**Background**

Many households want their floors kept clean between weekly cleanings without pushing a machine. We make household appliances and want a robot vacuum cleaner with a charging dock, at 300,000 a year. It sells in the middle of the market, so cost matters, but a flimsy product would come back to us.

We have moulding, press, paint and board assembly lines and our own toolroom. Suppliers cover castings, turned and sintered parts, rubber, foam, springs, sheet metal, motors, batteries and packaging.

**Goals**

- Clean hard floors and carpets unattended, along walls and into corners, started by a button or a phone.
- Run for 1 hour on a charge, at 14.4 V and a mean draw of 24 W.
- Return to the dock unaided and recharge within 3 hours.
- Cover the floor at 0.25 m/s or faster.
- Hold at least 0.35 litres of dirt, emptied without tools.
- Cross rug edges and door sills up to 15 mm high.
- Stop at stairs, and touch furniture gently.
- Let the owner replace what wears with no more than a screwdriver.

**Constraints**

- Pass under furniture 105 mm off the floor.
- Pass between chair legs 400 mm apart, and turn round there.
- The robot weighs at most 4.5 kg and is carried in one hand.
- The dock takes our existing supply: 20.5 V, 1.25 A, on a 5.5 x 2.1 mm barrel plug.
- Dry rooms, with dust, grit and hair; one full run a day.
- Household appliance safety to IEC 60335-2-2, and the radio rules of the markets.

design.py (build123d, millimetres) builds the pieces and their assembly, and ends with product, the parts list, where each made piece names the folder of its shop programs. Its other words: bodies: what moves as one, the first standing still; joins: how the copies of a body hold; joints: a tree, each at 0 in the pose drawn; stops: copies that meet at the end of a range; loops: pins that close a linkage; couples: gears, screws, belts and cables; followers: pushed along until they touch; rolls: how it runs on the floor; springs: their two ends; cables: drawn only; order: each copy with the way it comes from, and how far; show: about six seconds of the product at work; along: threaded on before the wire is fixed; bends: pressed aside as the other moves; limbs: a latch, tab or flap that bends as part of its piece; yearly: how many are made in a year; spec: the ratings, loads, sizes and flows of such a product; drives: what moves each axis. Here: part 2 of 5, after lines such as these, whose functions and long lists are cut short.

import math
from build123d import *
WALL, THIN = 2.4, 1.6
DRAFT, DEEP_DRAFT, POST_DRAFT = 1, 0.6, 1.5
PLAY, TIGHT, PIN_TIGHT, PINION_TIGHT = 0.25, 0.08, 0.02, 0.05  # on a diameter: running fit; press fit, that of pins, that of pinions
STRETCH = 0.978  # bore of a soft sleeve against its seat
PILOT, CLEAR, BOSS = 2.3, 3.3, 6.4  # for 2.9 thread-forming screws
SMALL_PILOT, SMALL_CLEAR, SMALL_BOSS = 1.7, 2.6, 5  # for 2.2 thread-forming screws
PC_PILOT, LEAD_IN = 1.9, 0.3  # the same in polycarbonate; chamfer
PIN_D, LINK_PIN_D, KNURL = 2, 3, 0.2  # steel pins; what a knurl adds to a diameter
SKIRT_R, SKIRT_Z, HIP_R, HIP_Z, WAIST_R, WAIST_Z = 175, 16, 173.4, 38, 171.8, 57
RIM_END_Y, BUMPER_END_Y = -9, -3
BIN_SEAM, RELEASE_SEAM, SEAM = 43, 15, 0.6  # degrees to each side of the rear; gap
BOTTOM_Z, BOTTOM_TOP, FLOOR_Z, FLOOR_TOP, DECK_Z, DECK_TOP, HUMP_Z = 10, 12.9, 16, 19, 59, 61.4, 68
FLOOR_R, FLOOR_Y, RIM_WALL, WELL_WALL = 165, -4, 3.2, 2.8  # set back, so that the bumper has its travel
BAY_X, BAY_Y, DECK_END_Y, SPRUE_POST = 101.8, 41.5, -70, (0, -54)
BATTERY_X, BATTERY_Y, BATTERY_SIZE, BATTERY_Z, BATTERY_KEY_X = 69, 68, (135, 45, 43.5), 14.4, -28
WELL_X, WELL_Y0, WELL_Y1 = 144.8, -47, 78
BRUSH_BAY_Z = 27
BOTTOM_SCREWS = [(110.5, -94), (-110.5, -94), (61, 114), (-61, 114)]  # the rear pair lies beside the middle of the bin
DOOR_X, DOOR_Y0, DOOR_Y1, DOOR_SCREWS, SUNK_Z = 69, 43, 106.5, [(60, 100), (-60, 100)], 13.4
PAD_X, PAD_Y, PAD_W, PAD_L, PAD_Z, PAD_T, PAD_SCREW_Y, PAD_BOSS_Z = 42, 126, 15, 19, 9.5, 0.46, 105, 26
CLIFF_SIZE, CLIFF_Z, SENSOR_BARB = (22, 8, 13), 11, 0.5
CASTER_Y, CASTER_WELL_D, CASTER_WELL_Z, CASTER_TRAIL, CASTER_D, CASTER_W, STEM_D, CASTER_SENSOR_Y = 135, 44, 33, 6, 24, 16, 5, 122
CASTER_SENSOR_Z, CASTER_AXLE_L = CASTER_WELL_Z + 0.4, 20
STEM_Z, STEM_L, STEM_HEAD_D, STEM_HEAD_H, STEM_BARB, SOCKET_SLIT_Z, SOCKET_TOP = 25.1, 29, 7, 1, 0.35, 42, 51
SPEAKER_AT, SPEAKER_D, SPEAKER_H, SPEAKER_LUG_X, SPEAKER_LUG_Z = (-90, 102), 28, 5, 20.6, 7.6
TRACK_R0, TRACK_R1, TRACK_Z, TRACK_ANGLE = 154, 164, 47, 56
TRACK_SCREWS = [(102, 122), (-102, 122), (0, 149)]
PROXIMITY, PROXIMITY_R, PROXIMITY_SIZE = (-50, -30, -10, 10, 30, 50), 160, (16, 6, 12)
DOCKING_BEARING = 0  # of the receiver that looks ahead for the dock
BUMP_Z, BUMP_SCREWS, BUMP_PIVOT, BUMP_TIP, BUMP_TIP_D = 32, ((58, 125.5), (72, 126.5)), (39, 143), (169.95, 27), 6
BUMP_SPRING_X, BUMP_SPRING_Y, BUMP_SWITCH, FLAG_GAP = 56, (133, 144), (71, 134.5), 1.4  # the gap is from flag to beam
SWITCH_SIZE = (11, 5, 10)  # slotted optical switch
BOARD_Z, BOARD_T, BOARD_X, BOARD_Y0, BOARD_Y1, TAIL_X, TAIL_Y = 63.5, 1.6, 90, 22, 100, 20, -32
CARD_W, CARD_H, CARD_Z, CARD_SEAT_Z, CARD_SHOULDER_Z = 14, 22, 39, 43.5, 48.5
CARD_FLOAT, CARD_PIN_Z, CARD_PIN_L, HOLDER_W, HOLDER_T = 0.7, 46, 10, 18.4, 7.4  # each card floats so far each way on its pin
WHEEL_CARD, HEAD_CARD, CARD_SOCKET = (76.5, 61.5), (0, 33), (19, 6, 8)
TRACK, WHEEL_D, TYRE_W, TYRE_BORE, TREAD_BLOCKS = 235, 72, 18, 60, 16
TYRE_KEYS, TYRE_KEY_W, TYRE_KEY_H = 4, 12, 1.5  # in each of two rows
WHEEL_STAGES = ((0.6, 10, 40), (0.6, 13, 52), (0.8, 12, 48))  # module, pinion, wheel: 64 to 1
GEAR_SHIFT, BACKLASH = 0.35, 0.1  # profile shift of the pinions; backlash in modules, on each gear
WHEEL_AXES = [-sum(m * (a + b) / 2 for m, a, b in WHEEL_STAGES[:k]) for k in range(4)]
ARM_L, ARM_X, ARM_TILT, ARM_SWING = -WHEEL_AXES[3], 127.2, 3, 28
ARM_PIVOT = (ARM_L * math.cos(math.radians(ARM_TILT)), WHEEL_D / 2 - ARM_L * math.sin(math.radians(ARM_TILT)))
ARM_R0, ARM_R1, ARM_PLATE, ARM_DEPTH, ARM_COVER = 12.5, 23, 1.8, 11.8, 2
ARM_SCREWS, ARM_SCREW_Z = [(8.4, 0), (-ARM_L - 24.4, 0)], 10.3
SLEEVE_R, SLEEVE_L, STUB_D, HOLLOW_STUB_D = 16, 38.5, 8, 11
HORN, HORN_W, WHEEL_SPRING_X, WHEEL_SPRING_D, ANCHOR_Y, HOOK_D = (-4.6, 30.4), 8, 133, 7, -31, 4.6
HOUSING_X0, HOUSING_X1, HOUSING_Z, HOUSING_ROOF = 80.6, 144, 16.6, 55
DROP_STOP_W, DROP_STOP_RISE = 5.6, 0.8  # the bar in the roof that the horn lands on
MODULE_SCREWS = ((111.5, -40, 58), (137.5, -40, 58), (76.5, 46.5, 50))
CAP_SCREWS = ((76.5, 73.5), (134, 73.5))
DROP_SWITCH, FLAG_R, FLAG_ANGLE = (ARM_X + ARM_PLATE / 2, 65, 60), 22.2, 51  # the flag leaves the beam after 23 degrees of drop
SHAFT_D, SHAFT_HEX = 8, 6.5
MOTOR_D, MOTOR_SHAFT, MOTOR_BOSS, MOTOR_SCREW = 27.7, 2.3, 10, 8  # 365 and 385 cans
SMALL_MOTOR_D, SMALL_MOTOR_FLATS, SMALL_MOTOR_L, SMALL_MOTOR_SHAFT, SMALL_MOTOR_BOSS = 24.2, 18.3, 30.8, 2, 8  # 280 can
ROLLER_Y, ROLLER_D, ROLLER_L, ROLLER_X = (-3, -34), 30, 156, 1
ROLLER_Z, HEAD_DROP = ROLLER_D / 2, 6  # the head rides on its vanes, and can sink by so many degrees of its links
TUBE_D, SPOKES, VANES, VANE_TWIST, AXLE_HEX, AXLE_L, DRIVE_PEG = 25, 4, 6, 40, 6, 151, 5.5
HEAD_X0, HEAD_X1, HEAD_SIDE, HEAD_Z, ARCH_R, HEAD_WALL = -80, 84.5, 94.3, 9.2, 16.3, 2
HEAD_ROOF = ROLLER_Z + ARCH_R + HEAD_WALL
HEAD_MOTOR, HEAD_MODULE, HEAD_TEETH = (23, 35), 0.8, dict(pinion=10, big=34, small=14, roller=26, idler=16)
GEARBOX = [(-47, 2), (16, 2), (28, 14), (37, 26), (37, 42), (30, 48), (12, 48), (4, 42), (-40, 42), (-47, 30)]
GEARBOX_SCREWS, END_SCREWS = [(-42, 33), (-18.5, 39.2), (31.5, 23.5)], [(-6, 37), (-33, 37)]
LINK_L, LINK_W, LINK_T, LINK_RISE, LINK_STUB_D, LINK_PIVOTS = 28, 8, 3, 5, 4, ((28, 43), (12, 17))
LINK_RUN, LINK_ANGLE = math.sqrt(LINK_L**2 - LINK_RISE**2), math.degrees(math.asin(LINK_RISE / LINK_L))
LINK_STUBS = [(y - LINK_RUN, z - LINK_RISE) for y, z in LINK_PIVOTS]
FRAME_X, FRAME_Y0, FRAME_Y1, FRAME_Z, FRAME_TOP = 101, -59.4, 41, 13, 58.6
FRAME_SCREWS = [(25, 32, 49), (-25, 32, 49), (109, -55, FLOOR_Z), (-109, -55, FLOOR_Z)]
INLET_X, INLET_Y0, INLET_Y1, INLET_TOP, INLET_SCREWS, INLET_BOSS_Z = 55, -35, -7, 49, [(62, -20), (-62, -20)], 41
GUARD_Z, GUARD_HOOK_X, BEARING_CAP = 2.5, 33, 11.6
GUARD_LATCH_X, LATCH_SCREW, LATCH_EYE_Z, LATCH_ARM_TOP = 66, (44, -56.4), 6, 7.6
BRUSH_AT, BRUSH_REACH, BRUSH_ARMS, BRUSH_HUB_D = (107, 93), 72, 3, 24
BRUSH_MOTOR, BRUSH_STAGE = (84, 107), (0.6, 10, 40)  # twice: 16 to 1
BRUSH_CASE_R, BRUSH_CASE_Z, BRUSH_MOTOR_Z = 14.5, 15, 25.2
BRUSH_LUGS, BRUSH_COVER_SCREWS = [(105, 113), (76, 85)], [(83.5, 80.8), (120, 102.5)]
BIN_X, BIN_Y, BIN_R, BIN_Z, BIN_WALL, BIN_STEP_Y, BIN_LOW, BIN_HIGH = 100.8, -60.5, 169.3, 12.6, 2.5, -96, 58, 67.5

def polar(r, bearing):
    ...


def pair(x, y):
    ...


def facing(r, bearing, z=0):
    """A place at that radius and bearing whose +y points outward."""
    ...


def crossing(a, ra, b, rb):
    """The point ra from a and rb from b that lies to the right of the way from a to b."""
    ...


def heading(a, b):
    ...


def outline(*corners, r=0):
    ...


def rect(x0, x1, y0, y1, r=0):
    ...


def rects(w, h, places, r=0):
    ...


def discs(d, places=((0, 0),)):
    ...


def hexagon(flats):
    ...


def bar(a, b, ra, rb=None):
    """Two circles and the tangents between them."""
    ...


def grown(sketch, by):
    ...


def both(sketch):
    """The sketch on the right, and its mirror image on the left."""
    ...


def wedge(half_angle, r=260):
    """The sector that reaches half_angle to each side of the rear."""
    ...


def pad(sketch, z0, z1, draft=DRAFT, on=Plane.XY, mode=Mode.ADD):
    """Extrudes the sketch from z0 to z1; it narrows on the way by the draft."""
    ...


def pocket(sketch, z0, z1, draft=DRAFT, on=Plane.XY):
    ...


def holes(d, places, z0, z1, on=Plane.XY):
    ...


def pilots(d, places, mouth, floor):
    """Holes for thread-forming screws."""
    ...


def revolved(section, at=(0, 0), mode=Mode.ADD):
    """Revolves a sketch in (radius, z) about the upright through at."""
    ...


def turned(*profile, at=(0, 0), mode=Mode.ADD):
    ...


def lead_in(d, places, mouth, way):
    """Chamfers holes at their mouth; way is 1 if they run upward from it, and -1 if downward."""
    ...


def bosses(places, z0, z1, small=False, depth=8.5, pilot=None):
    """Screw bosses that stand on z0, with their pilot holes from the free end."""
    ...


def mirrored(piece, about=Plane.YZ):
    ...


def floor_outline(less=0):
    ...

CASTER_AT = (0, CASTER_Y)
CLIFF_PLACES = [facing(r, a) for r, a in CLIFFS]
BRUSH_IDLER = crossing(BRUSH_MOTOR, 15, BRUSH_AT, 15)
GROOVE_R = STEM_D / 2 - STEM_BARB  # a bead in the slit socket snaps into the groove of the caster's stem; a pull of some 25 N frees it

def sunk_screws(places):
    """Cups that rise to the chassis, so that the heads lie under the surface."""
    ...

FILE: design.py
def make_bottom_plate():
    with BuildPart() as plate:
        # the rear corners turn up to the skirts
        turned((150, BOTTOM_Z), (166, BOTTOM_Z), (SKIRT_R - 0.3, 15.2), (SKIRT_R - 0.3, SKIRT_Z - 0.2), (171, SKIRT_Z - 0.2), (165.3, BOTTOM_TOP), (150, BOTTOM_TOP))
        pocket(rect(-200, 200, RIM_END_Y, 200), BOTTOM_Z, SKIRT_Z)
        turned((0, BOTTOM_Z), (FLOOR_R - 3.5, BOTTOM_Z), (FLOOR_R - 0.5, BOTTOM_TOP - 0.8), (FLOOR_R - 0.5, BOTTOM_TOP), (0, BOTTOM_TOP), at=(0, -1))
        pocket(rect(-98.6, 98.6, BIN_Y, 31) + rect(-96, 96, -200, BIN_Y + 1), BOTTOM_Z, SKIRT_Z, 0)
        pocket(wedge(BIN_SEAM - 0.5) - discs(2 * 165), BOTTOM_Z - 1, SKIRT_Z, 0)
        openings = both(rect(106.6, 142.6, -39, 57, 4)) + rect(-DOOR_X - 0.3, DOOR_X + 0.3, DOOR_Y0 - 0.3, DOOR_Y1 + 0.3, 5)
        openings += discs(CASTER_WELL_D - 1, [CASTER_AT]) + discs(BRUSH_HUB_D + 2, [BRUSH_AT]) + rects(PAD_W + 1, PAD_L + 1, pair(PAD_X, PAD_Y), 0.5)
        openings += rects(CLIFF_SIZE[0] + 1, CLIFF_SIZE[1] + 1, CLIFF_PLACES, 1.5)
        openings += discs(3, [(SPEAKER_AT[0] + x, SPEAKER_AT[1] + y) for x, y in [(0, 0), *(polar(7, a) for a in range(0, 360, 60))]])
        pocket(openings, BOTTOM_Z, BOTTOM_TOP, 0)
        pocket(discs(7, FRAME_SCREWS[2:]) + discs(5, BRUSH_COVER_SCREWS + [p for at in CAP_SCREWS for p in pair(*at)]), BOTTOM_TOP, BOTTOM_Z + 1.05, 0)
        pocket(rect(-BIN_X - 0.2, BIN_X + 0.2, -200, BIN_Y), BIN_Z - 0.05, SKIRT_Z, 0)  # the ledges that carry the bin
        # ribs run from screw to screw past the wheels, stiffen the ledges of the bin, and carry the battery door's tongues
        rails = rect(102.4, 104, -46, 42) + rect(102.4, 104, -124, -61) + rect(103, 156, -45.8, -44.2) + rect(144.4, 146, -52, 16) + rect(144.4, 146, 41, 62)
        lattice = rects(THIN, 90, [(x, -90) for x in (117.5, 125)]) + rects(THIN, 22, [(133, -90)]) + rects(24, THIN, [(115, y) for y in (-63, -72)]) + rects(50, THIN, [(128, y) for y in (-81, -101, -109, -117)])
        pad(both(rails + lattice) & floor_outline(5), BOTTOM_TOP, FLOOR_Z - 0.4, 0)
        ribs = both(rect(144.4, 146, 15, 42) + rect(73, 74.6, 33, 72) + rect(74, 140, 62, 63.6) + rect(26, 27.6, 110, 140) + rect(54, 55.6, 120, 140))
        cross_ribs = lambda half: rects(2 * half, THIN, [(0, 33.2), (0, 37.4)])
        pad(ribs + cross_ribs(96) + rect(-130, -74, 82, 83.6), BOTTOM_TOP, 14.4, 0)
        pad(cross_ribs(77), 14.4, 20, DEEP_DRAFT)
        sunk_screws(BOTTOM_SCREWS)
    return plate.part


def make_battery_door():
    with BuildPart() as door:
        pad(rect(-DOOR_X, DOOR_X, DOOR_Y0, DOOR_Y1, 4.7), BOTTOM_Z, BOTTOM_TOP, 0)
        pad(rects(THIN, 38, [(x, BATTERY_Y) for x in (-56, -28, 0, 28, 56)]) + rects(113.6, THIN, [(0, BATTERY_Y)]), BOTTOM_TOP, BATTERY_Z, 0)
        pad(rects(14, 3, pair(42, DOOR_Y0 + 2)), BOTTOM_TOP, BOTTOM_TOP + 0.2, 0)  # two tongues hook over the bottom plate
        pad(rects(14, 6, pair(42, DOOR_Y0 + 0.5)), BOTTOM_TOP + 0.2, BATTERY_Z, 0)
        pocket(rects(15, 1.5, pair(42, DOOR_Y0)), BOTTOM_Z, BOTTOM_TOP, 0)
        pocket(rects(4.4, 4.4, [Location((x, y), 45) for x in range(-20, 21, 8) for y in (80, 88, 96)]), BOTTOM_Z, BOTTOM_Z + 0.5, 0)  # grip pattern
        sunk_screws(DOOR_SCREWS)
    return door.part


def strip(path, thickness, width):
    """A bent strip, across x: path is its middle line in (y, z), with bends of 2.5 thicknesses."""
    with BuildSketch(mode=Mode.PRIVATE) as section:
        with BuildLine():
            FilletPolyline(*path, radius=2.5 * thickness)
        trace(line_width=thickness)
    pad(section.sketch, -width / 2, width / 2, 0, Plane.YZ)


PAD_PATH = [(y, z + PAD_T / 2) for y, z in ((-15, FLOOR_TOP - PAD_Z + 0.4), (-9.27, FLOOR_TOP - PAD_Z + 0.4), (-9.27, 0), (9.27, 0), (9.27, FLOOR_TOP - PAD_Z + 0.4), (12.6, FLOOR_TOP - PAD_Z + 0.4))]


def make_charging_contact():
    with BuildPart() as contact:
        strip(PAD_PATH, PAD_T, PAD_W)
    return contact.part


def make_contact_backing():
    foot, top, arm = FLOOR_TOP - PAD_Z + 0.4 + PAD_T, PAD_BOSS_Z - PAD_Z, PAD_SCREW_Y - PAD_Y
    with BuildPart() as backing:
        pad(rect(-7, 7, -8.1, 8.1, 1), foot, PAD_T)
        pad(rect(-7.2, 7.2, -12, 12, 1), top, foot)
        pad(rect(-7.2, 7.2, -12, 12, 1) + bar((0, -10), (0, arm), 4), top, top + WALL, 0)
        pocket(rect(-5.2, 5.2, -10, 10, 1), top + WALL, foot + 2)
        pocket(rect(-5, 5, -6.2, 6.2, 1), foot + 2, PAD_T + 2)
        holes(CLEAR, [(0, arm)], top, top + WALL)
    return backing.part


def make_speaker_housing():
    r = SPEAKER_D / 2
    with BuildPart() as housing:
        turned((0, 9.6), (r + 3.6, 9.6), (r + 3.45, 0.3), (r + 2.1, 0.3), (r + 2.05, 3.2), (r + 1.8, 3.2), (r + 1.7, 8), (0, 8))
        pad(both(bar((r + 4.5, 0), (SPEAKER_LUG_X, 0), 2.7)), SPEAKER_LUG_Z, 9.6, 0)
        holes(SMALL_CLEAR, pair(SPEAKER_LUG_X, 0), SPEAKER_LUG_Z, 9.6)
        pad(discs(12) - discs(9), 8, SPEAKER_H)
        holes(3, [(0, -10)], 8, 10)
    return housing.part


def make_sensor_track():
    w, t, _ = PROXIMITY_SIZE
    span = outline((0, 0), polar(220, -TRACK_ANGLE), (0, 260), polar(220, TRACK_ANGLE))
    seats = [facing(PROXIMITY_R, a) for a in (*PROXIMITY, DOCKING_BEARING)]
    with BuildPart() as track:
        pad((discs(2 * TRACK_R1 + 1.6) - discs(2 * TRACK_R0)) & span, TRACK_Z, TRACK_Z + 2)
        pad(rect(-4.5, 4.5, 144.5, 156, 2), TRACK_Z, TRACK_Z + 2, 0)
        pad((discs(2 * TRACK_R0 + 4.2) - discs(2 * TRACK_R0)) & span, TRACK_Z + 2, 64, DEEP_DRAFT)
        pad(rects(w + 2 * THIN, t + 2.6, seats, 1), TRACK_Z + 2, TRACK_Z + 5)
        pocket(rects(w + 0.2, t + 0.2, seats), TRACK_Z + 2, TRACK_Z + 5, -DRAFT)
        pocket(rects(1.7, 3.4, [seat * Pos(s * (w / 2 - 0.8), 0) for seat in seats for s in (1, -1)]), TRACK_Z, TRACK_Z + 2, 0)  # for the sensors' hooks
        holes(CLEAR, TRACK_SCREWS, TRACK_Z, TRACK_Z + 2)
    return track.part


def make_right_bump_base():
    (px, py), (sx, sy), top = BUMP_PIVOT, BUMP_SWITCH, BUMP_Z + 2
    with BuildPart() as base:
        pad(outline((52, 121.8), (70, 122.5), (78.5, 125), (78.5, 138), (60, 146), (px - 5, py + 5), (px - 5, py - 6), (46, 131), r=1.5), BUMP_Z, top)
        pad(discs(8, [BUMP_PIVOT]), top, top + 0.8, 0)
        pad(discs(SMALL_BOSS, [BUMP_PIVOT]), top, top + 6.4, DEEP_DRAFT)
        holes(SMALL_PILOT, [BUMP_PIVOT], BUMP_Z + 1.2, top + 6.4)
        # the spring lies in a trough against a wall
        pad(rect(BUMP_SPRING_X - 4.5, BUMP_SPRING_X + 4.5, BUMP_SPRING_Y[0] - 2, BUMP_SPRING_Y[0]), top, top + 6.5)
        pad(rects(THIN, 5, [(BUMP_SPRING_X + s * 3.6, BUMP_SPRING_Y[0] + 1.5) for s in (1, -1)]), top, top + 6)
        pad(rects(SWITCH_SIZE[0] + 2.6, SWITCH_SIZE[1] + 2.6, [BUMP_SWITCH]) & rect(0, 78.3, 0, 138), top, top + 0.6, 0)
        pocket(rects(SWITCH_SIZE[0] - TIGHT, SWITCH_SIZE[1] - TIGHT, [BUMP_SWITCH]), BUMP_Z, top + 0.6, 0)
        holes(CLEAR, BUMP_SCREWS, BUMP_Z, top)
    return base.part


def make_left_bump_base():
    return mirrored(make_right_bump_base())


def make_bump_lever():
    """About its pivot; it is turned over for the left side."""
    near = lambda x, y: (x - BUMP_PIVOT[0], y - BUMP_PIVOT[1])
    tip, (sx, sy), flag = near(*polar(*BUMP_TIP)), near(BUMP_SPRING_X, BUMP_SPRING_Y[1]), near(BUMP_SWITCH[0] + 0.7, BUMP_SWITCH[1] + FLAG_GAP)
    plan = bar((0, 0), tip, 1.7) + discs(9) + discs(BUMP_TIP_D, [tip]) + rect(flag[0] - 0.7, flag[0] + 0.7, flag[1], 6.5)
    plan += rect(sx - 4, sx + 4, sy - 1.5, sy + 1.8) - rect(sx - 2.7, sx + 2.7, sy - 2, sy)
    with BuildPart() as lever:
        pad(plan, 0, 2.6, 0)
        pad(plan, 0, -2.6, 0)
        holes(SMALL_BOSS + PLAY, [(0, 0)], -3, 3)
        holes(2.6, [tip], -3, 3)
    return lever.part


def make_caster_fork():
    """It swivels on the stem, and its boss bears on the roof of the well."""
    r, side, top, (y, z) = CASTER_WELL_D / 2 - 1, CASTER_W / 2 + 0.4, CASTER_WELL_Z - 1, (-CASTER_TRAIL, CASTER_D / 2)
    cheeks, throat = rect(-side - 2.8, side + 2.8, -25, 9.4), LINK_PIN_D / 2 - 0.2
    with BuildPart() as fork:
        turned((0, 7.5), (12, 7.5), (17.5, 9.5), (19.2, 12.8), (r - 0.4, 12.8), (r, top), (r - 2, top), (r - 2.3, 14.8), (17.6, 14.4), (16.2, 11.3), (11.6, 9.5), (0, 9.5))
        pad(cheeks & discs(2 * r - 2.6), 13.5, 27.2, DEEP_DRAFT)
        pad(cheeks & discs(34.8), 9.4, 13.5, 0)
        pad(discs(STEM_D + 5.4), 27.2, CASTER_WELL_Z)
        pocket(rect(-side, side, -25, 7.2), 7, 25, DEEP_DRAFT)
        holes(STEM_D + PLAY, [(0, 0)], 25, CASTER_WELL_Z)
        holes(STEM_HEAD_D + 0.6, [(0, 0)], 25, STEM_Z + STEM_HEAD_H + 0.2)
        pocket(rect(-5, 5, -15, -9), 25, 27.2, 0)  # the sensor sees the wheel through here
        seat = discs(LINK_PIN_D, [(y, z)]) + outline((y - throat, z), (y - throat, z - 1.2), (y - 2.2, 7), (y + 2.2, 7), (y + throat, z - 1.2), (y + throat, z))
        pocket(seat, -CASTER_AXLE_L / 2 - 0.1, CASTER_AXLE_L / 2 + 0.1, 0, Plane.YZ)  # the axle snaps in from below, and pulls out with its wheel
    return fork.part


def caster_section():
    """Half the crowned wheel, in (radius, z)."""
    r, w = CASTER_D / 2, CASTER_W / 2
    with BuildSketch(mode=Mode.PRIVATE) as section:
        with BuildLine():
            ThreePointArc((r - 2.4, -w), (r, 0), (r - 2.4, w))
            Polyline((r - 2.4, w), (0, w), (0, -w), (r - 2.4, -w))
        make_face()
    return section.sketch


def caster_mark_outline(more=0):
    """It narrows outward, which keeps the mark in the tread."""
    return (discs(CASTER_D + 2) - discs(CASTER_D - 6.8 - 2 * more)) & outline((-5.4 - more, 5), (5.4 + more, 5), (4.4 + more, 14), (-4.4 - more, 14))


def make_caster_wheel():
    r, w = CASTER_D / 2, CASTER_W / 2
    with BuildPart() as wheel:
        revolved(caster_section())
        for end in (1, -1):
            pocket(discs(2 * r - 9.6) - discs(7), end * w, end * 1.2)
        holes(LINK_PIN_D + PLAY, [(0, 0)], -w, w)
        pocket(caster_mark_outline(), -w, w, 0)
    return wheel.part


def make_caster_mark():
    """A black bar across the white tread, by which the caster's sensor counts turns."""
    with BuildPart() as mark:
        revolved(caster_section())
        pad(caster_mark_outline(TIGHT / 2), -CASTER_W, CASTER_W, 0, mode=Mode.INTERSECT)
    return mark.part


STEM_PROFILE = [(0, 0), (STEM_HEAD_D / 2 - 0.2, 0), (STEM_HEAD_D / 2, 0.2), (STEM_HEAD_D / 2, STEM_HEAD_H), (STEM_D / 2, STEM_HEAD_H), (STEM_D / 2, STEM_L - 1), (STEM_D / 2 - 0.6, STEM_L), (0, STEM_L)]
STEM_GROOVE = (SOCKET_TOP - 2 - STEM_Z, SOCKET_TOP - STEM_Z)


def make_caster_stem():
    with BuildPart() as stem:
        turned(*STEM_PROFILE)
        revolved(rect(GROOVE_R, STEM_D, *STEM_GROOVE), mode=Mode.SUBTRACT)
    return stem.part


# ======== Gears


def teeth(module, count, shift):
    """Involute spur teeth of 20 degrees; one tooth points along +x."""
    pressure, pitch = math.radians(20), module * count / 2
    base, tip, root = pitch * math.cos(pressure), pitch + module * (1 + shift - 0.05), pitch - module * (1.25 - shift)
    involute = lambda a: math.tan(a) - a
    half = lambda r: (math.pi / 2 + 2 * shift * math.tan(pressure) - BACKLASH) / count + involute(pressure) - involute(math.acos(min(1, base / r)))
    at = lambda r, a: (r * math.cos(a), r * math.sin(a))
    low, step, edges = max(base, root), 2 * math.pi / count, []
    flank = (low, (low + tip) / 2, tip)
    for middle in (k * step for k in range(count)):
        up, down = [at(r, middle - half(r)) for r in flank], [at(r, middle + half(r)) for r in flank[::-1]]
        gap = [down[-1], *([at(root, middle + half(low)), at(root, middle + step - half(low))] if root < low - 0.05 else []), at(low, middle + step - half(low))]
        edges += [Edge.make_three_point_arc(*up), Edge.make_line(up[-1], down[0]), Edge.make_three_point_arc(*down), *map(Edge.make_line, gap, gap[1:])]
    return Face(Wire(edges))


def meshed(turn, a, teeth_a, b, teeth_b):
    """How far the gear at b is turned to mesh with the one at a."""
    way = heading(a, b)
    return way + 180 - 180 / teeth_b - (turn - way) * teeth_a / teeth_b


def web(module, count, hub, face, floor):
    """Cores a wheel out between its hub and its rim."""
    pocket(discs(module * (count - 3.2) - 3) - discs(hub), face, floor, 0)


def pinion(module, count, shaft, z0, z1):
    with BuildPart() as gear:
        pad(teeth(module, count, GEAR_SHIFT), z0, z1, 0)
        holes(shaft - PINION_TIGHT, [(0, 0)], z0, z1)
        lead_in(shaft, [(0, 0)], z0, 1)
    return gear.part


def make_wheel_pinion():
    return pinion(*WHEEL_STAGES[0][:2], MOTOR_SHAFT, 2.8, 7.3)


def make_first_wheel_gear():
    (m, _, big), (m2, small, _) = WHEEL_STAGES[:2]
    with BuildPart() as gear:
        pad(teeth(m, big, -GEAR_SHIFT), 3.3, 6.8, 0)
        web(m, big, 5.2, 3.3, 5.1)
        pad(teeth(m2, small, GEAR_SHIFT), 6.8, 11.5, 0)
        holes(PIN_D + 0.15, [(0, 0)], 0, 12)
    return gear.part


def make_second_wheel_gear():
    (m, _, big), (m2, small, _) = WHEEL_STAGES[1:]
    with BuildPart() as gear:
        pad(teeth(m, big, -GEAR_SHIFT), 7.8, 11.5, 0)
        web(m, big, 6, 11.5, 9.6)
        pad(teeth(m2, small, GEAR_SHIFT), 2.1, 7.8, 0)
        holes(PIN_D + 0.15, [(0, 0)], 0, 12)
    return gear.part


def make_wheel_output_gear():
    m, _, big = WHEEL_STAGES[2]
    with BuildPart() as gear:
        pad(teeth(m, big, -GEAR_SHIFT), 2.1, 7.1, 0)
        web(m, big, SHAFT_D, 7.1, 4.5)
        pad(discs(SHAFT_D + 1), 4.5, 11.5, DEEP_DRAFT)
        pad(discs(SHAFT_D - 1), 11.5, ARM_DEPTH + ARM_COVER, 0)
        pad(discs(SHAFT_D - 0.05), 2.1, -8.7, DEEP_DRAFT)
        pad(hexagon(SHAFT_HEX), -8.7, -13.9, DEEP_DRAFT)
        pocket(discs(4.2), ARM_DEPTH + ARM_COVER, -3.5, DEEP_DRAFT)
        pilots(PILOT, [(0, 0)], -13.9, -5.3)
    return gear.part


# ======== Wheel modules. The arm is drawn about its pivot, with z along the axle and the wheel toward -x.

ARM_PINS, ARM_PIN_FLOORS = [(x, 0) for x in WHEEL_AXES[1:3]], (1, -0.2)
AXLE_AT = (-ARM_L, 0)


def arm_outline(less=0):
    return bar((0, 0), AXLE_AT, ARM_R0 - less, ARM_R1 - less)


def on_arm(x, y, drop=0):
    """Where a point of the arm lies in the robot's (y, z)."""
    a = math.radians(drop - ARM_TILT)
    return ARM_PIVOT[0] + x * math.cos(a) - y * math.sin(a), ARM_PIVOT[1] + x * math.sin(a) + y * math.cos(a)


def make_right_wheel_arm():
    with BuildPart() as arm:
        pad(arm_outline() + discs(9, ARM_SCREWS[1:]), 0, ARM_DEPTH, DEEP_DRAFT)
        # motor flange, spring horn and the flag of the wheel-drop switch
        flag = discs(2 * FLAG_R) & outline((0, 0), polar(40, 90 - FLAG_ANGLE), HORN)
        pad(discs(2 * SLEEVE_R) + bar((0, 0), HORN, HORN_W / 2) + flag, 0, ARM_PLATE, 0)
        pad(bar((0, 0), HORN, HORN_W / 2), 0, -ARM_PLATE, 0)
        pad(discs(HOOK_D, [HORN]), ARM_PLATE, 9.5, DEEP_DRAFT)
        pad(discs(2 * SLEEVE_R), 0, -SLEEVE_L, DEEP_DRAFT)
        pocket(discs(MOTOR_D + 0.3), 0, -SLEEVE_L, -DEEP_DRAFT)
        pad(discs(16.4, [AXLE_AT]), 0, -8.2)
        pocket(arm_outline(THIN) - discs(SMALL_BOSS + 0.6, ARM_SCREWS), ARM_DEPTH, ARM_PLATE, DEEP_DRAFT)
        pad(discs(4.6, ARM_PINS[:1]), ARM_PLATE, 3, 0)
        holes(7, ARM_SCREWS, ARM_SCREW_Z, ARM_DEPTH)
        pilots(SMALL_PILOT, ARM_SCREWS, ARM_SCREW_Z, 2.5)
        pad(discs(4.6, ARM_PINS[1:]), 0, -1.4, 0)
        for at, floor in zip(ARM_PINS, ARM_PIN_FLOORS):
            holes(PIN_D - PIN_TIGHT, [at], floor, 3)
        holes(12 - TIGHT, [AXLE_AT], -1, ARM_PLATE)  # sintered bush 8 x 12 x 10
        pocket(discs(12.6, [AXLE_AT]), -1, -8.2, -DEEP_DRAFT)
        pad(rects(1, 1, [Pos(*AXLE_AT) * facing(6.5 - TIGHT / 2, a) for a in range(0, 360, 120)]), -1, -8.2, 0)  # ribs grip its outer end
        holes(MOTOR_BOSS + 0.1, [(0, 0)], 0, ARM_PLATE)
        holes(2.8, [(0, MOTOR_SCREW), (0, -MOTOR_SCREW)], 0, ARM_PLATE)
    return arm.part


def make_left_wheel_arm():
    return mirrored(make_right_wheel_arm(), Plane.XZ)


def make_arm_cover():
    top = ARM_DEPTH + ARM_COVER
    with BuildPart() as cover:
        pad(arm_outline() + discs(9, ARM_SCREWS[1:]), ARM_DEPTH, top, 0)
        pad((arm_outline(THIN + 0.1) - arm_outline(THIN + 1.1)) & rect(-70, -26, -30, 30) - rect(-50, -20, -15, 15) - discs(41, [AXLE_AT]) - discs(33.4, ARM_PINS[1:]), ARM_DEPTH, ARM_DEPTH - 1.2, 0)  # dust lip
        pad(discs(6.8, ARM_SCREWS), ARM_DEPTH, ARM_SCREW_Z, 0)
        pad(discs(STUB_D), top, top + 3, 0)
        holes(4, [(0, 0)], ARM_DEPTH, top + 1)
        holes(4.5, ARM_SCREWS, ARM_DEPTH, top)
        holes(SMALL_CLEAR, ARM_SCREWS, ARM_SCREW_Z, top)
        (first, _), (second, _) = ARM_PINS  # slots, so that both pins go in
        pocket(bar((first - 0.15, 0), (first + 0.15, 0), PIN_D / 2 + 0.06) + bar((second - 0.15, 0), (second + 0.15, 0), PIN_D / 2 + 0.06), ARM_DEPTH, top, 0)
        holes(SHAFT_D - 1 + PLAY, [AXLE_AT], ARM_DEPTH, top)
        lead_in(SHAFT_D - 1 + PLAY, [AXLE_AT], ARM_DEPTH, 1)
    return cover.part


def make_motor_cap():
    r, end = MOTOR_D / 2 + 0.55, -SLEEVE_L
    with BuildPart() as cap:
        turned((r - LEAD_IN, end + 3), (r + TIGHT / 2 - 0.02, end + 2.4), (r + TIGHT / 2, end), (SLEEVE_R - 0.4, end), (SLEEVE_R - 0.5, end - 4.6), (HOLLOW_STUB_D / 2, end - 4.6), (HOLLOW_STUB_D / 2 - 0.05, end - 8.4),
               (3.7, end - 8.4), (3.6, end - 2.8), (r - 1.4, end - 2.8), (r - 1.3, end + 3))
    return cap.part


def card_slot(at):
    """Along x; the card floats in it, so that it finds its socket."""
    return rects(CARD_W + 2 * CARD_FLOAT, BOARD_T + 2 * CARD_FLOAT, [at])


def make_right_wheel_housing():
    (py, pz), front, rear, inboard, wall = ARM_PIVOT, WELL_Y1 - 0.8, WELL_Y0 + 0.8, BAY_X + WALL + 1, 2.2
    side = outline((inboard, rear), (HOUSING_X1, rear), (HOUSING_X1, front - 3.4), (HOUSING_X1 - 3.4, front), (inboard, front))
    plan = side + rect(HOUSING_X0, 110, 43.4, front)
    room = grown(side, -wall) + rect(HOUSING_X0 + 3, 110, 41.6, front - wall) + rect(HOUSING_X0 - 1, 100, 41.6, 44)
    shelf, roof = MODULE_SCREWS[0][2], HOUSING_ROOF - WALL
    # the horn meets this edge when the wheel hangs
    (hy, hz), reach = on_arm(*HORN, ARM_SWING), math.hypot(*HORN)
    uy, uz = (hy - py) / reach, (hz - pz) / reach
    stop_y = py + uy * (HOUSING_ROOF - pz - HORN_W / 2 * uy) / uz - HORN_W / 2 * uz
    with BuildPart() as housing:
        pad(plan, HOUSING_Z, HOUSING_ROOF, DEEP_DRAFT)
        pad(side & rect(0, 200, rear - 1, 14), HOUSING_Z, shelf, DEEP_DRAFT)
        pocket(room, HOUSING_Z, roof, DEEP_DRAFT)
        inside = grown(side, -wall - 0.4)
        pocket(room & rect(0, 200, rear, 15), HOUSING_Z, shelf - WALL, DEEP_DRAFT)
        pocket(room & rect(0, 200, -36.4, 15), HOUSING_Z, shelf, DEEP_DRAFT)
        pocket(inside & (rect(0, 200, 0, stop_y - DROP_STOP_W) + rect(ARM_X - ARM_PLATE - 0.6, 200, stop_y, 70.5) + rect(ARM_X + 3, 200, 0, front)), roof, HOUSING_ROOF, 0)
        pad(rect(ARM_X - ARM_PLATE - 7, ARM_X + ARM_PLATE + 0.3, stop_y - DROP_STOP_W, stop_y - DROP_STOP_RISE), HOUSING_ROOF, HOUSING_ROOF + DROP_STOP_RISE)
        # holder of the wheel-drop switch
        (sx, sy, sz), (w, t, _) = DROP_SWITCH, SWITCH_SIZE
        pad(rect(sx - w / 2 - 1.9, ARM_X - ARM_PLATE - 0.8, sy - t / 2 - 1.9, sy + t / 2 + 1.9), HOUSING_ROOF, sz)
        pocket(rects(w + 0.1, t + 0.1, [(sx, sy)]), roof, sz, -DEEP_DRAFT)
        # spring anchor, and the stop that carries the robot
        pad(rect(WHEEL_SPRING_X - 4, 142, -37, ANCHOR_Y + 3.5), shelf - WALL, shelf, 0)
        pad(discs(HOOK_D, [(WHEEL_SPRING_X, ANCHOR_Y)]), shelf, HUMP_Z - 0.6, DEEP_DRAFT)
        pad(rect(141.3, 143.5, -7, 7), shelf, WHEEL_D / 2 + ARM_R1, 0)
        pad(rect(137.5, 143.5, -7, 7), WHEEL_D / 2 + ARM_R1, WHEEL_D / 2 + ARM_R1 + 3)
        # saddles of the pivot
        pocket(bar((py, 0), (py, pz), STUB_D / 2 + PLAY / 2), 140, 146, 0, Plane.YZ)
        pocket(bar((py, 0), (py, pz), HOLLOW_STUB_D / 2 + PLAY / 2), HOUSING_X0 - 1, HOUSING_X0 + 5, 0, Plane.YZ)
        # lugs, card holder and cap bosses
        x, y, z = MODULE_SCREWS[2]
        pad(rect(x - 3.6, HOUSING_X0 + 1, 43.8, y + 4, 1), z - WALL, z, 0)
        cx, cy = WHEEL_CARD
        pad(rect(cx - HOLDER_T / 2, HOUSING_X0 + 1, cy - HOLDER_W / 2, cy + HOLDER_W / 2), CARD_SEAT_Z, CARD_SHOULDER_Z, DEEP_DRAFT)
        pocket(card_slot(Location(WHEEL_CARD, 90)), CARD_SEAT_Z, CARD_SHOULDER_Z, -DEEP_DRAFT)
        holes(PIN_D - PIN_TIGHT, [(cy, CARD_PIN_Z)], cx - HOLDER_T, HOUSING_X0 + 4, Plane.YZ)
        pad(bar(CAP_SCREWS[0], (HOUSING_X0, CAP_SCREWS[0][1]), SMALL_BOSS / 2, 1.5), HOUSING_Z, 24)
        pad(discs(SMALL_BOSS, CAP_SCREWS[1:]), 24, HOUSING_Z)
        pocket(rects(SMALL_BOSS + 0.6, 4, [(CAP_SCREWS[1][0], front - wall - 2)]), 24, HOUSING_ROOF, -DEEP_DRAFT)
        holes(SMALL_PILOT, CAP_SCREWS, HOUSING_Z, 24)
        holes(CLEAR, MODULE_SCREWS, 45, shelf)
    return housing.part


def make_left_wheel_housing():
    return mirrored(make_right_wheel_housing())


def make_right_wheel_cap():
    (py, pz), front = ARM_PIVOT, WELL_Y1 - 0.8
    with BuildPart() as cap:
        pad(outline((73, front), (73, 69), (HOUSING_X0, 66), (HOUSING_X0, 45), (126, 45), (126, 68), (135, 68), (141.7, 61), (141.7, 52), (HOUSING_X1, 52), (HOUSING_X1, front - 3.4), (HOUSING_X1 - 3.4, front)), HOUSING_Z, HOUSING_Z - 2, 0)
        pad(rect(141.7, HOUSING_X1, 52, front - 4), HOUSING_Z - 2, BOTTOM_TOP + 0.3, 0)  # rib under the outer saddle
        for x0, x1, d in ((HOUSING_X0 + 0.1, HOUSING_X0 + 3.1, HOLLOW_STUB_D), (141.7, HOUSING_X1 - 0.1, STUB_D)):  # these close the saddles
            pad(rect(x0, x1, py - d / 2, py + d / 2), HOUSING_Z, pz - 2, DEEP_DRAFT)
            holes(d + PLAY, [ARM_PIVOT], x0 - 1, x1 + 1, Plane.YZ)
        holes(SMALL_CLEAR, CAP_SCREWS, HOUSING_Z - 2, HOUSING_Z)
    return cap.part


def make_left_wheel_cap():
    return mirrored(make_right_wheel_cap())


def tyre_keys(side, more=0):
    """Two staggered rows end at the middle of the hub: they drive the tyre, and each keeps it from walking off one way."""
    places = [facing(TYRE_BORE / 2, 360 / TYRE_KEYS * (k + side / 4)) for k in range(TYRE_KEYS)]
    return rects(TYRE_KEY_W + 2 * more, 4, places) & discs(TYRE_BORE + 2 * (TYRE_KEY_H + more))


def make_wheel_hub():
    """About the middle of the tyre; it is open toward the arm at +z."""
    r, w = TYRE_BORE / 2, TYRE_W / 2 - 0.5
    with BuildPart() as hub:
        for side in (1, -1):
            pad(discs(TYRE_BORE) + tyre_keys(side), 0, side * w, DEEP_DRAFT)
        pocket(discs(2 * r - 2 * WALL) - discs(12), w, -w + WALL)
        pocket(discs(14), w, 1, 0)
        pad(rects(THIN, r - 6.5, [facing(r / 2 + 2.2, a) for a in range(30, 360, 60)]), -w + WALL, 0)
        pocket(hexagon(SHAFT_HEX + 0.06), 1, -4.2, DEEP_DRAFT)
        holes(6.2, [(0, 0)], -w, -6)
        holes(CLEAR, [(0, 0)], -w, 0)
    return hub.part


def make_tyre():
    r, w, step = WHEEL_D / 2, TYRE_W / 2, 360 / TREAD_BLOCKS
    with BuildPart() as tyre:
        pad(discs(2 * r - 3.6), -w, w, 0)
        for side, start in ((1, 0), (-1, step / 2)):  # two rows of staggered blocks
            pad(rects(8.4, 6, [facing(r - 2, start + k * step) for k in range(TREAD_BLOCKS)]) & discs(2 * r), 0, side * w, 0)
            pocket(discs(TYRE_BORE * STRETCH) + tyre_keys(side, 0.05), 0, side * w, -DEEP_DRAFT)
    return tyre.part


# ======== Cleaning head. Sections are drawn in the robot's (y, z).

ROLLERS = [(y, ROLLER_Z) for y in ROLLER_Y]
HEAD_MIDDLE = sum(ROLLER_Y) / 2
HEAD_MESH = lambda a, b: HEAD_MODULE * (HEAD_TEETH[a] + HEAD_TEETH[b]) / 2

HEAD_COMPOUND = crossing(ROLLERS[0], HEAD_MESH("small", "roller"), HEAD_MOTOR, HEAD_MESH("pinion", "big"))
IDLER_RISE = math.sqrt(HEAD_MESH("roller", "idler") ** 2 - (ROLLER_Y[0] - HEAD_MIDDLE - HEAD_MESH("idler", "idler") / 2) ** 2)
HEAD_IDLERS = [(HEAD_MIDDLE + s * HEAD_MESH("idler", "idler") / 2, ROLLER_Z + IDLER_RISE) for s in (1, -1)]
HEAD_MOTOR_TURN = -40
HEAD_MOTOR_SCREWS = [(HEAD_MOTOR[0] + s * MOTOR_SCREW * math.cos(math.radians(HEAD_MOTOR_TURN)), HEAD_MOTOR[1] + s * MOTOR_SCREW * math.sin(math.radians(HEAD_MOTOR_TURN))) for s in (1, -1)]
GEARBOX_DEPTH = HEAD_SIDE + HEAD_X0 - HEAD_WALL
HEAD_FRONT, HEAD_REAR = ROLLER_Y[0] + ARCH_R + HEAD_WALL, ROLLER_Y[1] - ARCH_R - HEAD_WALL
HANGING = math.radians(LINK_ANGLE + HEAD_DROP)
STOP_PIN = (LINK_PIVOTS[0][0] - 12, LINK_PIVOTS[0][1] - 12 * math.tan(HANGING) - (LINK_W + LINK_PIN_D) / 2 / math.cos(HANGING))


def arch(r):
    """The section over both rollers, leaning out a little under their axes."""
    lean = 0.2
    return (bar(*ROLLERS, r) & rect(-80, 40, ROLLER_Z, 60)) + outline((ROLLER_Y[0] + r, ROLLER_Z), (ROLLER_Y[1] - r, ROLLER_Z), (ROLLER_Y[1] - r - lean, HEAD_Z), (ROLLER_Y[0] + r + lean, HEAD_Z))


def make_head_housing():
    with BuildPart() as housing:
        pad(arch(ARCH_R + HEAD_WALL), HEAD_X0, HEAD_X1, 0, Plane.YZ)
        flange = rect(HEAD_X0, HEAD_X1, HEAD_REAR - 1.4, HEAD_FRONT + 1.4) - rects(5.6, 2, pair(LATCH_SCREW[0], HEAD_REAR - 1.25))
        pad(flange, HEAD_Z, HEAD_Z + 2, 0)  # the guard hooks over it, and its notches locate the guard
        for y, z in END_SCREWS:
            for x0, x1 in ((HEAD_X0, HEAD_X0 + 7.5), (HEAD_X1 - 7.5, HEAD_X1)):
                pad(bar((y, z - 3), (y, z), 2.3, 2.2), x0, x1, 0, Plane.YZ)
                holes(SMALL_PILOT, [(y, z)], x0, x1, Plane.YZ)
        pocket(arch(ARCH_R), HEAD_X0, HEAD_X1, 0, Plane.YZ)
        pocket(rect(-INLET_X + 1, INLET_X - 1, -28, INLET_Y1 - 3, 2), HEAD_ROOF - HEAD_WALL, HEAD_ROOF, 0)
        bosses(INLET_SCREWS, HEAD_ROOF, INLET_BOSS_Z, small=True, depth=7.2)
    return housing.part


def make_inlet():
    side = lambda less: outline((INLET_Y0 - less, HEAD_ROOF), (INLET_Y1 - 1.4 * less, HEAD_ROOF), (-22 - 0.4 * less, INLET_TOP - less), (INLET_Y0 - less, INLET_TOP - less))
    with BuildPart() as inlet:
        pad(rect(-INLET_X - HEAD_WALL - 0.2, INLET_X + HEAD_WALL + 0.2, INLET_Y0, 0), HEAD_ROOF, INLET_TOP, DEEP_DRAFT)
        pad(side(0), -70, 70, 0, Plane.YZ, Mode.INTERSECT)
        pad(both(rect(INLET_X + 1, INLET_SCREWS[0][0] + 3.5, -26.5, -16.5, 1)), INLET_BOSS_Z, INLET_BOSS_Z + 2, 0)
        with BuildPart(mode=Mode.SUBTRACT):
            pad(rect(-INLET_X - 0.1, INLET_X + 0.1, INLET_Y0 - 5, 0), HEAD_ROOF, INLET_TOP, DEEP_DRAFT)
            pad(side(HEAD_WALL), -70, 70, 0, Plane.YZ, Mode.INTERSECT)
        holes(SMALL_CLEAR, INLET_SCREWS, INLET_BOSS_Z, INLET_BOSS_Z + 2)
    return inlet.part


DUCT_H, DUCT_Y, DUCT_WALL, FOLD, FOLD_L, DUCT_FLANGE = INLET_TOP - HEAD_WALL - HEAD_ROOF, -29.5, 0.9, 1.5, 2.4, 4
DUCT_L = DUCT_Y - FRAME_Y0
DUCT_FOLDS = [(0, 0), *[(DUCT_L - WALL - 1 - k * FOLD_L, FOLD * (1 - k % 2)) for k in range(5, -1, -1)], (DUCT_L + 1, FOLD)]  # z, and how far the wall stands out


def duct_section(more=0):
    return rects(2 * (INLET_X + more), DUCT_H + 2 * more, [(0, 0)], 1.6 + more)


def make_duct():
    """Bellows along z, which follow the head as it rises; the bin presses their flange on the frame."""
    with BuildPart() as duct:
        loft([duct_section(more).moved(Pos(0, 0, z)) for z, more in DUCT_FOLDS], ruled=True)
        pad(duct_section(DUCT_FLANGE), DUCT_L, DUCT_L + 1, 0)
        loft([duct_section(more - DUCT_WALL).moved(Pos(0, 0, z)) for z, more in DUCT_FOLDS], ruled=True, mode=Mode.SUBTRACT)
    return duct.part


def make_gearbox_case():
    """z runs along the robot's x, from the face that meets the housing."""
    plan = outline(*GEARBOX, r=4)
    with BuildPart() as case:
        pad(plan, -GEARBOX_DEPTH, 0, DEEP_DRAFT)
        pocket(grown(plan, -1.5) - discs(SMALL_BOSS, GEARBOX_SCREWS), -GEARBOX_DEPTH, -HEAD_WALL, DEEP_DRAFT)
        pilots(SMALL_PILOT, GEARBOX_SCREWS, -GEARBOX_DEPTH, -3)
        holes(SMALL_CLEAR, END_SCREWS, -HEAD_WALL, 0)
        holes(2.8, HEAD_MOTOR_SCREWS, -HEAD_WALL, 0)
        holes(MOTOR_BOSS + 0.1, [HEAD_MOTOR], -HEAD_WALL, 0)
        holes(11 + PLAY, ROLLERS, -HEAD_WALL, 0)
        holes(PIN_D - PIN_TIGHT, [HEAD_COMPOUND, *HEAD_IDLERS], -HEAD_WALL, 0)
    return case.part


def make_gearbox_cover():
    with BuildPart() as cover:
        pad(outline(*GEARBOX, r=4), 0, -HEAD_WALL, 0)
        pad(discs(LINK_STUB_D, LINK_STUBS), -HEAD_WALL, -HEAD_WALL - LINK_T - 0.4, 0)
        holes(SMALL_CLEAR, GEARBOX_SCREWS, 0, -HEAD_WALL)
        holes(2.4 + PLAY, ROLLERS, 0, -HEAD_WALL)
        holes(PIN_D + 0.15, [HEAD_COMPOUND, *HEAD_IDLERS], 0, -HEAD_WALL)
        lead_in(PIN_D + 0.15, [HEAD_COMPOUND, *HEAD_IDLERS], 0, -1)
        lead_in(2.4 + PLAY, ROLLERS, 0, -1)
    return cover.part


def make_head_end_plate():
    depth, half = HEAD_SIDE - HEAD_X1, BEARING_CAP / 2 + 0.1
    plan = outline((HEAD_REAR, HEAD_Z), (HEAD_FRONT, HEAD_Z), (HEAD_FRONT, 28), (5, 42.5), (-38, 42.5), (HEAD_REAR, 26), r=2.5)
    channels = lambda more: rects(2 * (half + more), 4 * (half + more), [(y, z - half - more) for y, z in ROLLERS])  # for the bearing caps
    with BuildPart() as plate:
        pad(plan - channels(0), depth, 0, DEEP_DRAFT)
        pocket(grown(plan, -1.8) - channels(1.8), depth, HEAD_WALL, DEEP_DRAFT)
        pad(discs(LINK_STUB_D + 1.6, LINK_STUBS), HEAD_WALL, depth, DEEP_DRAFT)
        pad(discs(LINK_STUB_D, LINK_STUBS), depth, depth + LINK_T + 0.4, DEEP_DRAFT)
        pocket(discs(2.4, LINK_STUBS), 0, depth - 1.5, DEEP_DRAFT)
        holes(SMALL_CLEAR, END_SCREWS, 0, HEAD_WALL)
    return plate.part


def make_head_pinion():
    return pinion(HEAD_MODULE, HEAD_TEETH["pinion"], MOTOR_SHAFT, 7.4, 11.9)


def make_head_compound_gear():
    with BuildPart() as gear:
        pad(teeth(HEAD_MODULE, HEAD_TEETH["big"], -GEAR_SHIFT), 7.9, 12, 0)
        web(HEAD_MODULE, HEAD_TEETH["big"], 5.4, 12, 9.9)
        pad(teeth(HEAD_MODULE, HEAD_TEETH["small"], 0.15), 2.3, 7.9, 0)
        pocket(discs(6.4) - discs(4.2), 2.3, 2.8, 0)
        holes(PIN_D + 0.15, [(0, 0)], 0, 13)
    return gear.part


def make_head_idler():
    with BuildPart() as gear:
        pad(teeth(HEAD_MODULE, HEAD_TEETH["idler"], 0), 2.3, 6.3, 0)
        pad(discs(5), 6.3, 12, 0)
        holes(PIN_D + 0.15, [(0, 0)], 0, 13)
    return gear.part


def drive_section(square, more=0):
    return rects(DRIVE_PEG + more, DRIVE_PEG + more, [(0, 0)], 0.5) if square else hexagon(DRIVE_PEG + 1 + more)


def roller_gear(square):
    with BuildPart() as gear:
        pad(teeth(HEAD_MODULE, HEAD_TEETH["roller"], -0.15), 2.3, 7.3, 0)
        pad(discs(11), 0, 2.3, 0)
        pocket(discs(15.4) - discs(11), 2.3, 5.3, 0)
        pad(discs(3.4), 7.3, GEARBOX_DEPTH - 0.2, 0)
        pad(discs(2.4), 7.3, GEARBOX_DEPTH + HEAD_WALL - 0.2, 0)
        pocket(drive_section(square, 0.2), 0, 4.6, 0)
    return gear.part


def make_square_roller_gear():
    return roller_gear(True)


def make_hex_roller_gear():
    return roller_gear(False)


def make_extractor_tube():
    """Along z about its middle: a vaned tube that curved spokes carry on a keyed hub."""
    r, half = TUBE_D / 2, ROLLER_L / 2
    with BuildPart() as tube:
        pad(discs(TUBE_D) - hexagon(AXLE_HEX - TIGHT), -half, half, 0)
        with BuildSketch(mode=Mode.PRIVATE) as cells:
            add(discs(TUBE_D - 3.6) - discs(10.6))
            with PolarLocations(0, SPOKES, 30):
                SlotArc(Edge.make_three_point_arc((4, 0), (8.4, 1.3), (10.7, 4.4)), 1.4, mode=Mode.SUBTRACT)
            fillet([v for v in cells.vertices() if math.hypot(v.X, v.Y) < 6], 0.6)
        pocket(cells.sketch, -half, half, 0)
        for end in (1, -1):
            holes(TUBE_D - 3.6, [(0, 0)], end * half, end * (half - 10))
        section = outline((r - 0.8, -1.8), (ROLLER_D / 2, -0.6), (ROLLER_D / 2, 0.6), (r - 0.8, 0.2)).face()
        vane = Solid.extrude_linear_with_rotation(section, (0, 0, 0), (0, 0, half - 0.5), VANE_TWIST)
        with PolarLocations(0, VANES):  # chevrons
            add([vane, vane.mirror(Plane.XY)])
    return tube.part


def make_extractor_axle():
    with BuildPart() as axle:
        pad(hexagon(AXLE_HEX), -AXLE_L / 2, AXLE_L / 2, 0)
    return axle.part


def extractor_end():
    """The part that both ends share: it plugs the tube, and takes the axle. z = 0 is the tube's end."""
    pad(discs((TUBE_D - 3.6) / STRETCH), 0, -2, 0)
    pad(discs(10.6), -2, -9.6, 0)
    pocket(hexagon(AXLE_HEX - TIGHT), -9.6, (AXLE_L - ROLLER_L) / 2, 0)


def drive_end(square):
    with BuildPart() as end:
        extractor_end()
        pad(drive_section(square), 0, 7, 0)
        holes(2.4, [(0, 0)], 7, 0)
    return end.part


def make_square_drive_end():
    return drive_end(True)


def make_hex_drive_end():
    return drive_end(False)


def make_idle_end():
    with BuildPart() as end:
        extractor_end()
        pad(discs(6.4), 0, 5.6)
        pad(discs(4.4), 5.6, 9.6, DEEP_DRAFT)
        pocket(discs(1.9), 9.6, -0.5, DEEP_DRAFT)
    return end.part


def make_bearing_cap():
    with BuildPart() as cap:
        pad(rects(BEARING_CAP, BEARING_CAP, [(0, 0)], 1), 0, 3.9, 0)
        holes(4.4 + PLAY, [(0, 0)], 0, 4)
        lead_in(4.4 + PLAY, [(0, 0)], 0, 1)
    return cap.part


def make_head_link():
    with BuildPart() as link:
        pad(bar((0, 0), (-LINK_L, 0), LINK_W / 2), 0, LINK_T, 0)
        holes(LINK_PIN_D + PLAY, [(0, 0)], 0, LINK_T)
        holes(LINK_STUB_D + PLAY, [(-LINK_L, 0)], 0, LINK_T)
    return link.part


def duct_window():
    return duct_section(FOLD + 0.1).moved(Pos(0, HEAD_ROOF + DUCT_H / 2))


def make_head_frame():
    plan, (cx, cy) = rect(-FRAME_X, FRAME_X, FRAME_Y0, FRAME_Y1, 1), HEAD_CARD
    with BuildPart() as frame:
        pad(plan, FRAME_Z, FRAME_TOP, DEEP_DRAFT)
        pocket(grown(plan, -WALL), FRAME_Z, FRAME_TOP - WALL, DEEP_DRAFT)
        pocket(rect(-98, 98, FRAME_Y0 - 1, FRAME_Y1 + 1), FRAME_Z, 21, DEEP_DRAFT)
        pocket(rect(-97.5, 60, -41, FRAME_Y1 - WALL - 0.5) + rect(50, 82, -41, 8), FRAME_TOP - WALL, FRAME_TOP, 0)
        for x, y, z in FRAME_SCREWS:
            lug = rect(x - 5, x + 5, y - 4.5, FRAME_Y1 - 1, 1) if z > FLOOR_Z else bar((x, y), (math.copysign(FRAME_X + 2.4, x), y), 3.8)
            pad(lug, z - 2, z, 0)
            holes(CLEAR, [(x, y)], z - 2, z)
        pad(rect(cx - HOLDER_W / 2, cx + HOLDER_W / 2, cy - HOLDER_T / 2, FRAME_Y1 - 1), CARD_SEAT_Z, CARD_SHOULDER_Z, DEEP_DRAFT)
        pocket(card_slot(HEAD_CARD), CARD_SEAT_Z, CARD_SHOULDER_Z, -DEEP_DRAFT)
        holes(PIN_D - PIN_TIGHT, [(cx, CARD_PIN_Z)], -FRAME_Y1, HOLDER_T / 2 - cy, Plane.XZ)
        pocket(duct_window(), -FRAME_Y0 + 1, -FRAME_Y0 - 4, 0, Plane.XZ)
        holes(LINK_PIN_D - 1.5 * PIN_TIGHT, [*LINK_PIVOTS, STOP_PIN], -FRAME_X, FRAME_X, Plane.YZ)
    return frame.part


def make_guard():
    front, rear, right, floor = HEAD_FRONT + 0.2, HEAD_REAR - 0.2, HEAD_SIDE - 1.5, GUARD_Z + 2
    with BuildPart() as guard:
        pad(rect(HEAD_X0 + 0.3, right, rear, front, 1), HEAD_Z, GUARD_Z)
        pocket(rect(HEAD_X0 + 2.4, HEAD_X1 + 0.4, rear + 2, front - 2), HEAD_Z, floor)
        pocket(rect(HEAD_X1 + 2.6, right - 2, rear + 2, front - 2), HEAD_Z, floor)
        pocket(rect(HEAD_X0 + 2.5, ROLLER_X + ROLLER_L / 2 + 0.7, ROLLER_Y[1] - 11.4, ROLLER_Y[0] + 11.4), GUARD_Z, floor, 0)
        pad(rects(3, 7, [(x, front + 2.5) for x in range(-66, 67, 22)]), HEAD_Z, GUARD_Z)  # teeth that lift the head over edges
        pocket(outline((front + 1, GUARD_Z), (front + 7, GUARD_Z), (front + 7, HEAD_Z - 0.5)), -70, 70, 0, Plane.YZ)
        pad(rects(3, 8, [(HEAD_X1 + 5.9, y) for y in ROLLER_Y]), floor, ROLLER_Z + 5)  # these keep the extractors in their drives
        barb = outline((front + 1.9, 14), (front + 0.4, HEAD_Z + 2.5), (front + 0.4, HEAD_Z + 2), (front + 1.9, HEAD_Z + 2))
        pad(rects(10, 4, pair(GUARD_HOOK_X, front + 1.1)), HEAD_Z, GUARD_Z)
        pad(rects(10, 1.8, pair(GUARD_HOOK_X, front + 2.2)), HEAD_Z, 14, DEEP_DRAFT)
        pocket(rects(5.6, 2, pair(GUARD_HOOK_X, front + 0.6)), GUARD_Z, HEAD_Z + 2, DEEP_DRAFT)
        for side in (1, -1):
            pad(barb, side * (GUARD_HOOK_X - 2), side * (GUARD_HOOK_X + 2), 0, Plane.YZ)
        x, y = LATCH_SCREW  # each latch is screwed to a boss, and the guard hangs on its free end by a lug
        pad(rects(5.2, 6.3, pair(x, y + 0.55), 1), HEAD_Z, HEAD_Z + 1.6, 0)
        pad(both(rect(x - 2.6, x + 2.6, y - 2.6, rear + 1, 1)), HEAD_Z, LATCH_EYE_Z)
        pad(both(rect(GUARD_LATCH_X - 11, GUARD_LATCH_X - 3.4, rear - 4.4, rear + 1)), HEAD_Z, LATCH_ARM_TOP, 0)
        holes(PC_PILOT, pair(x, y), LATCH_EYE_Z, HEAD_Z + 2)
    return guard.part


def make_right_guard_latch():
    """A leaf along the rear of the guard; a finger pushes its tab back."""
    (x, y), face, (x0, x1), catch = LATCH_SCREW, HEAD_REAR - 1.5, (GUARD_LATCH_X - 3, GUARD_LATCH_X + 3), HEAD_Z + 2
    leaf, under = rect(x + 3, x1, face - THIN, face), LATCH_EYE_Z - THIN
    with BuildPart() as latch:
        pad(rect(x - 4, x + 6, y - 2.8, HEAD_REAR - 0.3, 0.8), under, LATCH_EYE_Z, 0)
        pad(leaf, LATCH_EYE_Z, LATCH_ARM_TOP, 0)
        pad(leaf + rect(x0, x1, face - 5.5, face), LATCH_EYE_Z, GUARD_Z + 0.6, 0)
        pad(rect(x0, x1, face - THIN, face), LATCH_ARM_TOP, catch + 2.4, DEEP_DRAFT)
        pad(outline((face - 0.5, catch), (face + 1.1, catch), (face + 1.1, catch + 0.4), (face - 0.1, catch + 2.4), (face - 0.5, catch + 2.4)), x0 + 0.3, x1 - 0.3, 0, Plane.YZ)
        holes(SMALL_CLEAR, [LATCH_SCREW], under, LATCH_EYE_Z)
    return latch.part


def make_left_guard_latch():
    return mirrored(make_right_guard_latch())


# ======== Side brush


def brush_outline(less=0):
    r = BRUSH_CASE_R - less
    return discs(2 * r - 1.4, [BRUSH_MOTOR]) + discs(2 * r, [BRUSH_IDLER, BRUSH_AT])


def small_motor_outline(more=0):
    return discs(SMALL_MOTOR_D + more) & rects(40, SMALL_MOTOR_FLATS + more, [(0, 0)])


def motor_seat(at, z, wall):
    """A collar that grips the lowest 3 mm of the can, and guides the rest."""
    seat = small_motor_outline(-0.1).moved(Pos(*at))
    pad(grown(seat, wall), z, z + 9, DEEP_DRAFT)
    pocket(seat, z, z + 2.9, 0)
    pocket(seat, z + 2.9, z + 9, -DRAFT)


def make_brush_case():
    top = BRUSH_MOTOR_Z
    with BuildPart() as case:
        pad(brush_outline(-0.1) + discs(SMALL_BOSS + 0.2, BRUSH_COVER_SCREWS), top, BRUSH_CASE_Z, DEEP_DRAFT)
        pad(bar(BRUSH_LUGS[0], (98, 101), 3.6) + bar(BRUSH_LUGS[1], (85, 90), 3.6), top - 1, BRUSH_BAY_Z, 0)
        motor_seat(BRUSH_MOTOR, top, 1.6)
        pocket(brush_outline(1.4), BRUSH_CASE_Z, top - 2)
        holes(SMALL_MOTOR_BOSS + 0.1, [BRUSH_MOTOR], top - 2, top)
        holes(PIN_D - PIN_TIGHT, [BRUSH_IDLER], top - 2, top)
        holes(3.6 + PLAY, [BRUSH_AT], top - 2, top)
        holes(CLEAR, BRUSH_LUGS, top - 1, BRUSH_BAY_Z)
        pilots(SMALL_PILOT, BRUSH_COVER_SCREWS, BRUSH_CASE_Z, top - 2)
    return case.part


def make_brush_cover():
    with BuildPart() as cover:
        pad(brush_outline() + discs(SMALL_BOSS, BRUSH_COVER_SCREWS), BRUSH_CASE_Z, BRUSH_CASE_Z - 2, 0)
        pad(discs(11, [BRUSH_AT]), BRUSH_CASE_Z - 2, 11, 0)
        holes(7 + PLAY, [BRUSH_AT], 11, BRUSH_CASE_Z)
        holes(PIN_D + 0.1, [BRUSH_IDLER], 11, BRUSH_CASE_Z)
        lead_in(PIN_D + 0.1, [BRUSH_IDLER], BRUSH_CASE_Z, -1)
        lead_in(7 + PLAY, [BRUSH_AT], BRUSH_CASE_Z, -1)
        holes(SMALL_CLEAR, BRUSH_COVER_SCREWS, 11, BRUSH_CASE_Z)
    return cover.part


def make_brush_pinion():
    return pinion(*BRUSH_STAGE[:2], SMALL_MOTOR_SHAFT, 2.4, 6)


def make_brush_compound_gear():
    """Like the pinion, it is drawn from the motor's face downward."""
    m, small, big = BRUSH_STAGE
    with BuildPart() as gear:
        pad(teeth(m, big, -GEAR_SHIFT), 2.3, 5.6, 0)
        web(m, big, 5, 2.3, 3.8)
        pad(teeth(m, small, GEAR_SHIFT), 5.6, 9.9, 0)
        holes(PIN_D + 0.15, [(0, 0)], 0, 11)
    return gear.part


def make_brush_output_gear():
    m, _, big = BRUSH_STAGE
    with BuildPart() as gear:
        pad(teeth(m, big, -GEAR_SHIFT), 6.4, 9.9, 0)
        web(m, big, 3.6, 6.4, 8)
        pad(discs(3.6), 0.2, 6.4, 0)
        pad(discs(7), 9.9, 14.5, 0)
        pad(hexagon(5.6), 14.5, 18, 0)
        holes(PILOT, [(0, 0)], 18, 10.4)
    return gear.part


BRUSH_ARM_Z, TUFT_R, TUFT_DROP, TUFT_ROOT, TUFT_T = 7.4, 35, 14, 6, 2
TUFT_Z, TUFT_L = BRUSH_ARM_Z - 2.2, BRUSH_REACH - TUFT_R
TUFT_BEND = (TUFT_L * math.sin(math.radians(TUFT_DROP)) - TUFT_Z) / math.cos(math.radians(TUFT_DROP)) + TUFT_T / 2  # the floor bends its tip up by this


def make_side_brush_hub():
    r = BRUSH_HUB_D / 2
    with BuildPart() as hub:
        turned((0, 3), (r - 5, 3), (r - 1.2, 5), (r, 10.7), (r - 1.7, 10.7), (r - 2.6, 6.2), (r - 5.2, 5.2), (4.9, 5.2), (4.9, 10.7), (0, 10.7))
        pad(discs(2 * r - 5) - discs(9), 5, BRUSH_ARM_Z - 1.6, 0)
        pocket(rects(4.3, 8, [facing(r - 1, 360 * k / BRUSH_ARMS) for k in range(BRUSH_ARMS)]), BRUSH_ARM_Z - 1.6, 11, 0)
        pocket(hexagon(5.6 + 0.08), 10.7, 7.2, 0)
        holes(6, [(0, 0)], 3, 5.6)
        holes(CLEAR, [(0, 0)], 3, 8)
    return hub.part


def tuft_places():
    return [facing(TUFT_R, 360 * k / BRUSH_ARMS, TUFT_Z) * Rot(-90 - TUFT_DROP, 0, 0) for k in range(BRUSH_ARMS)]
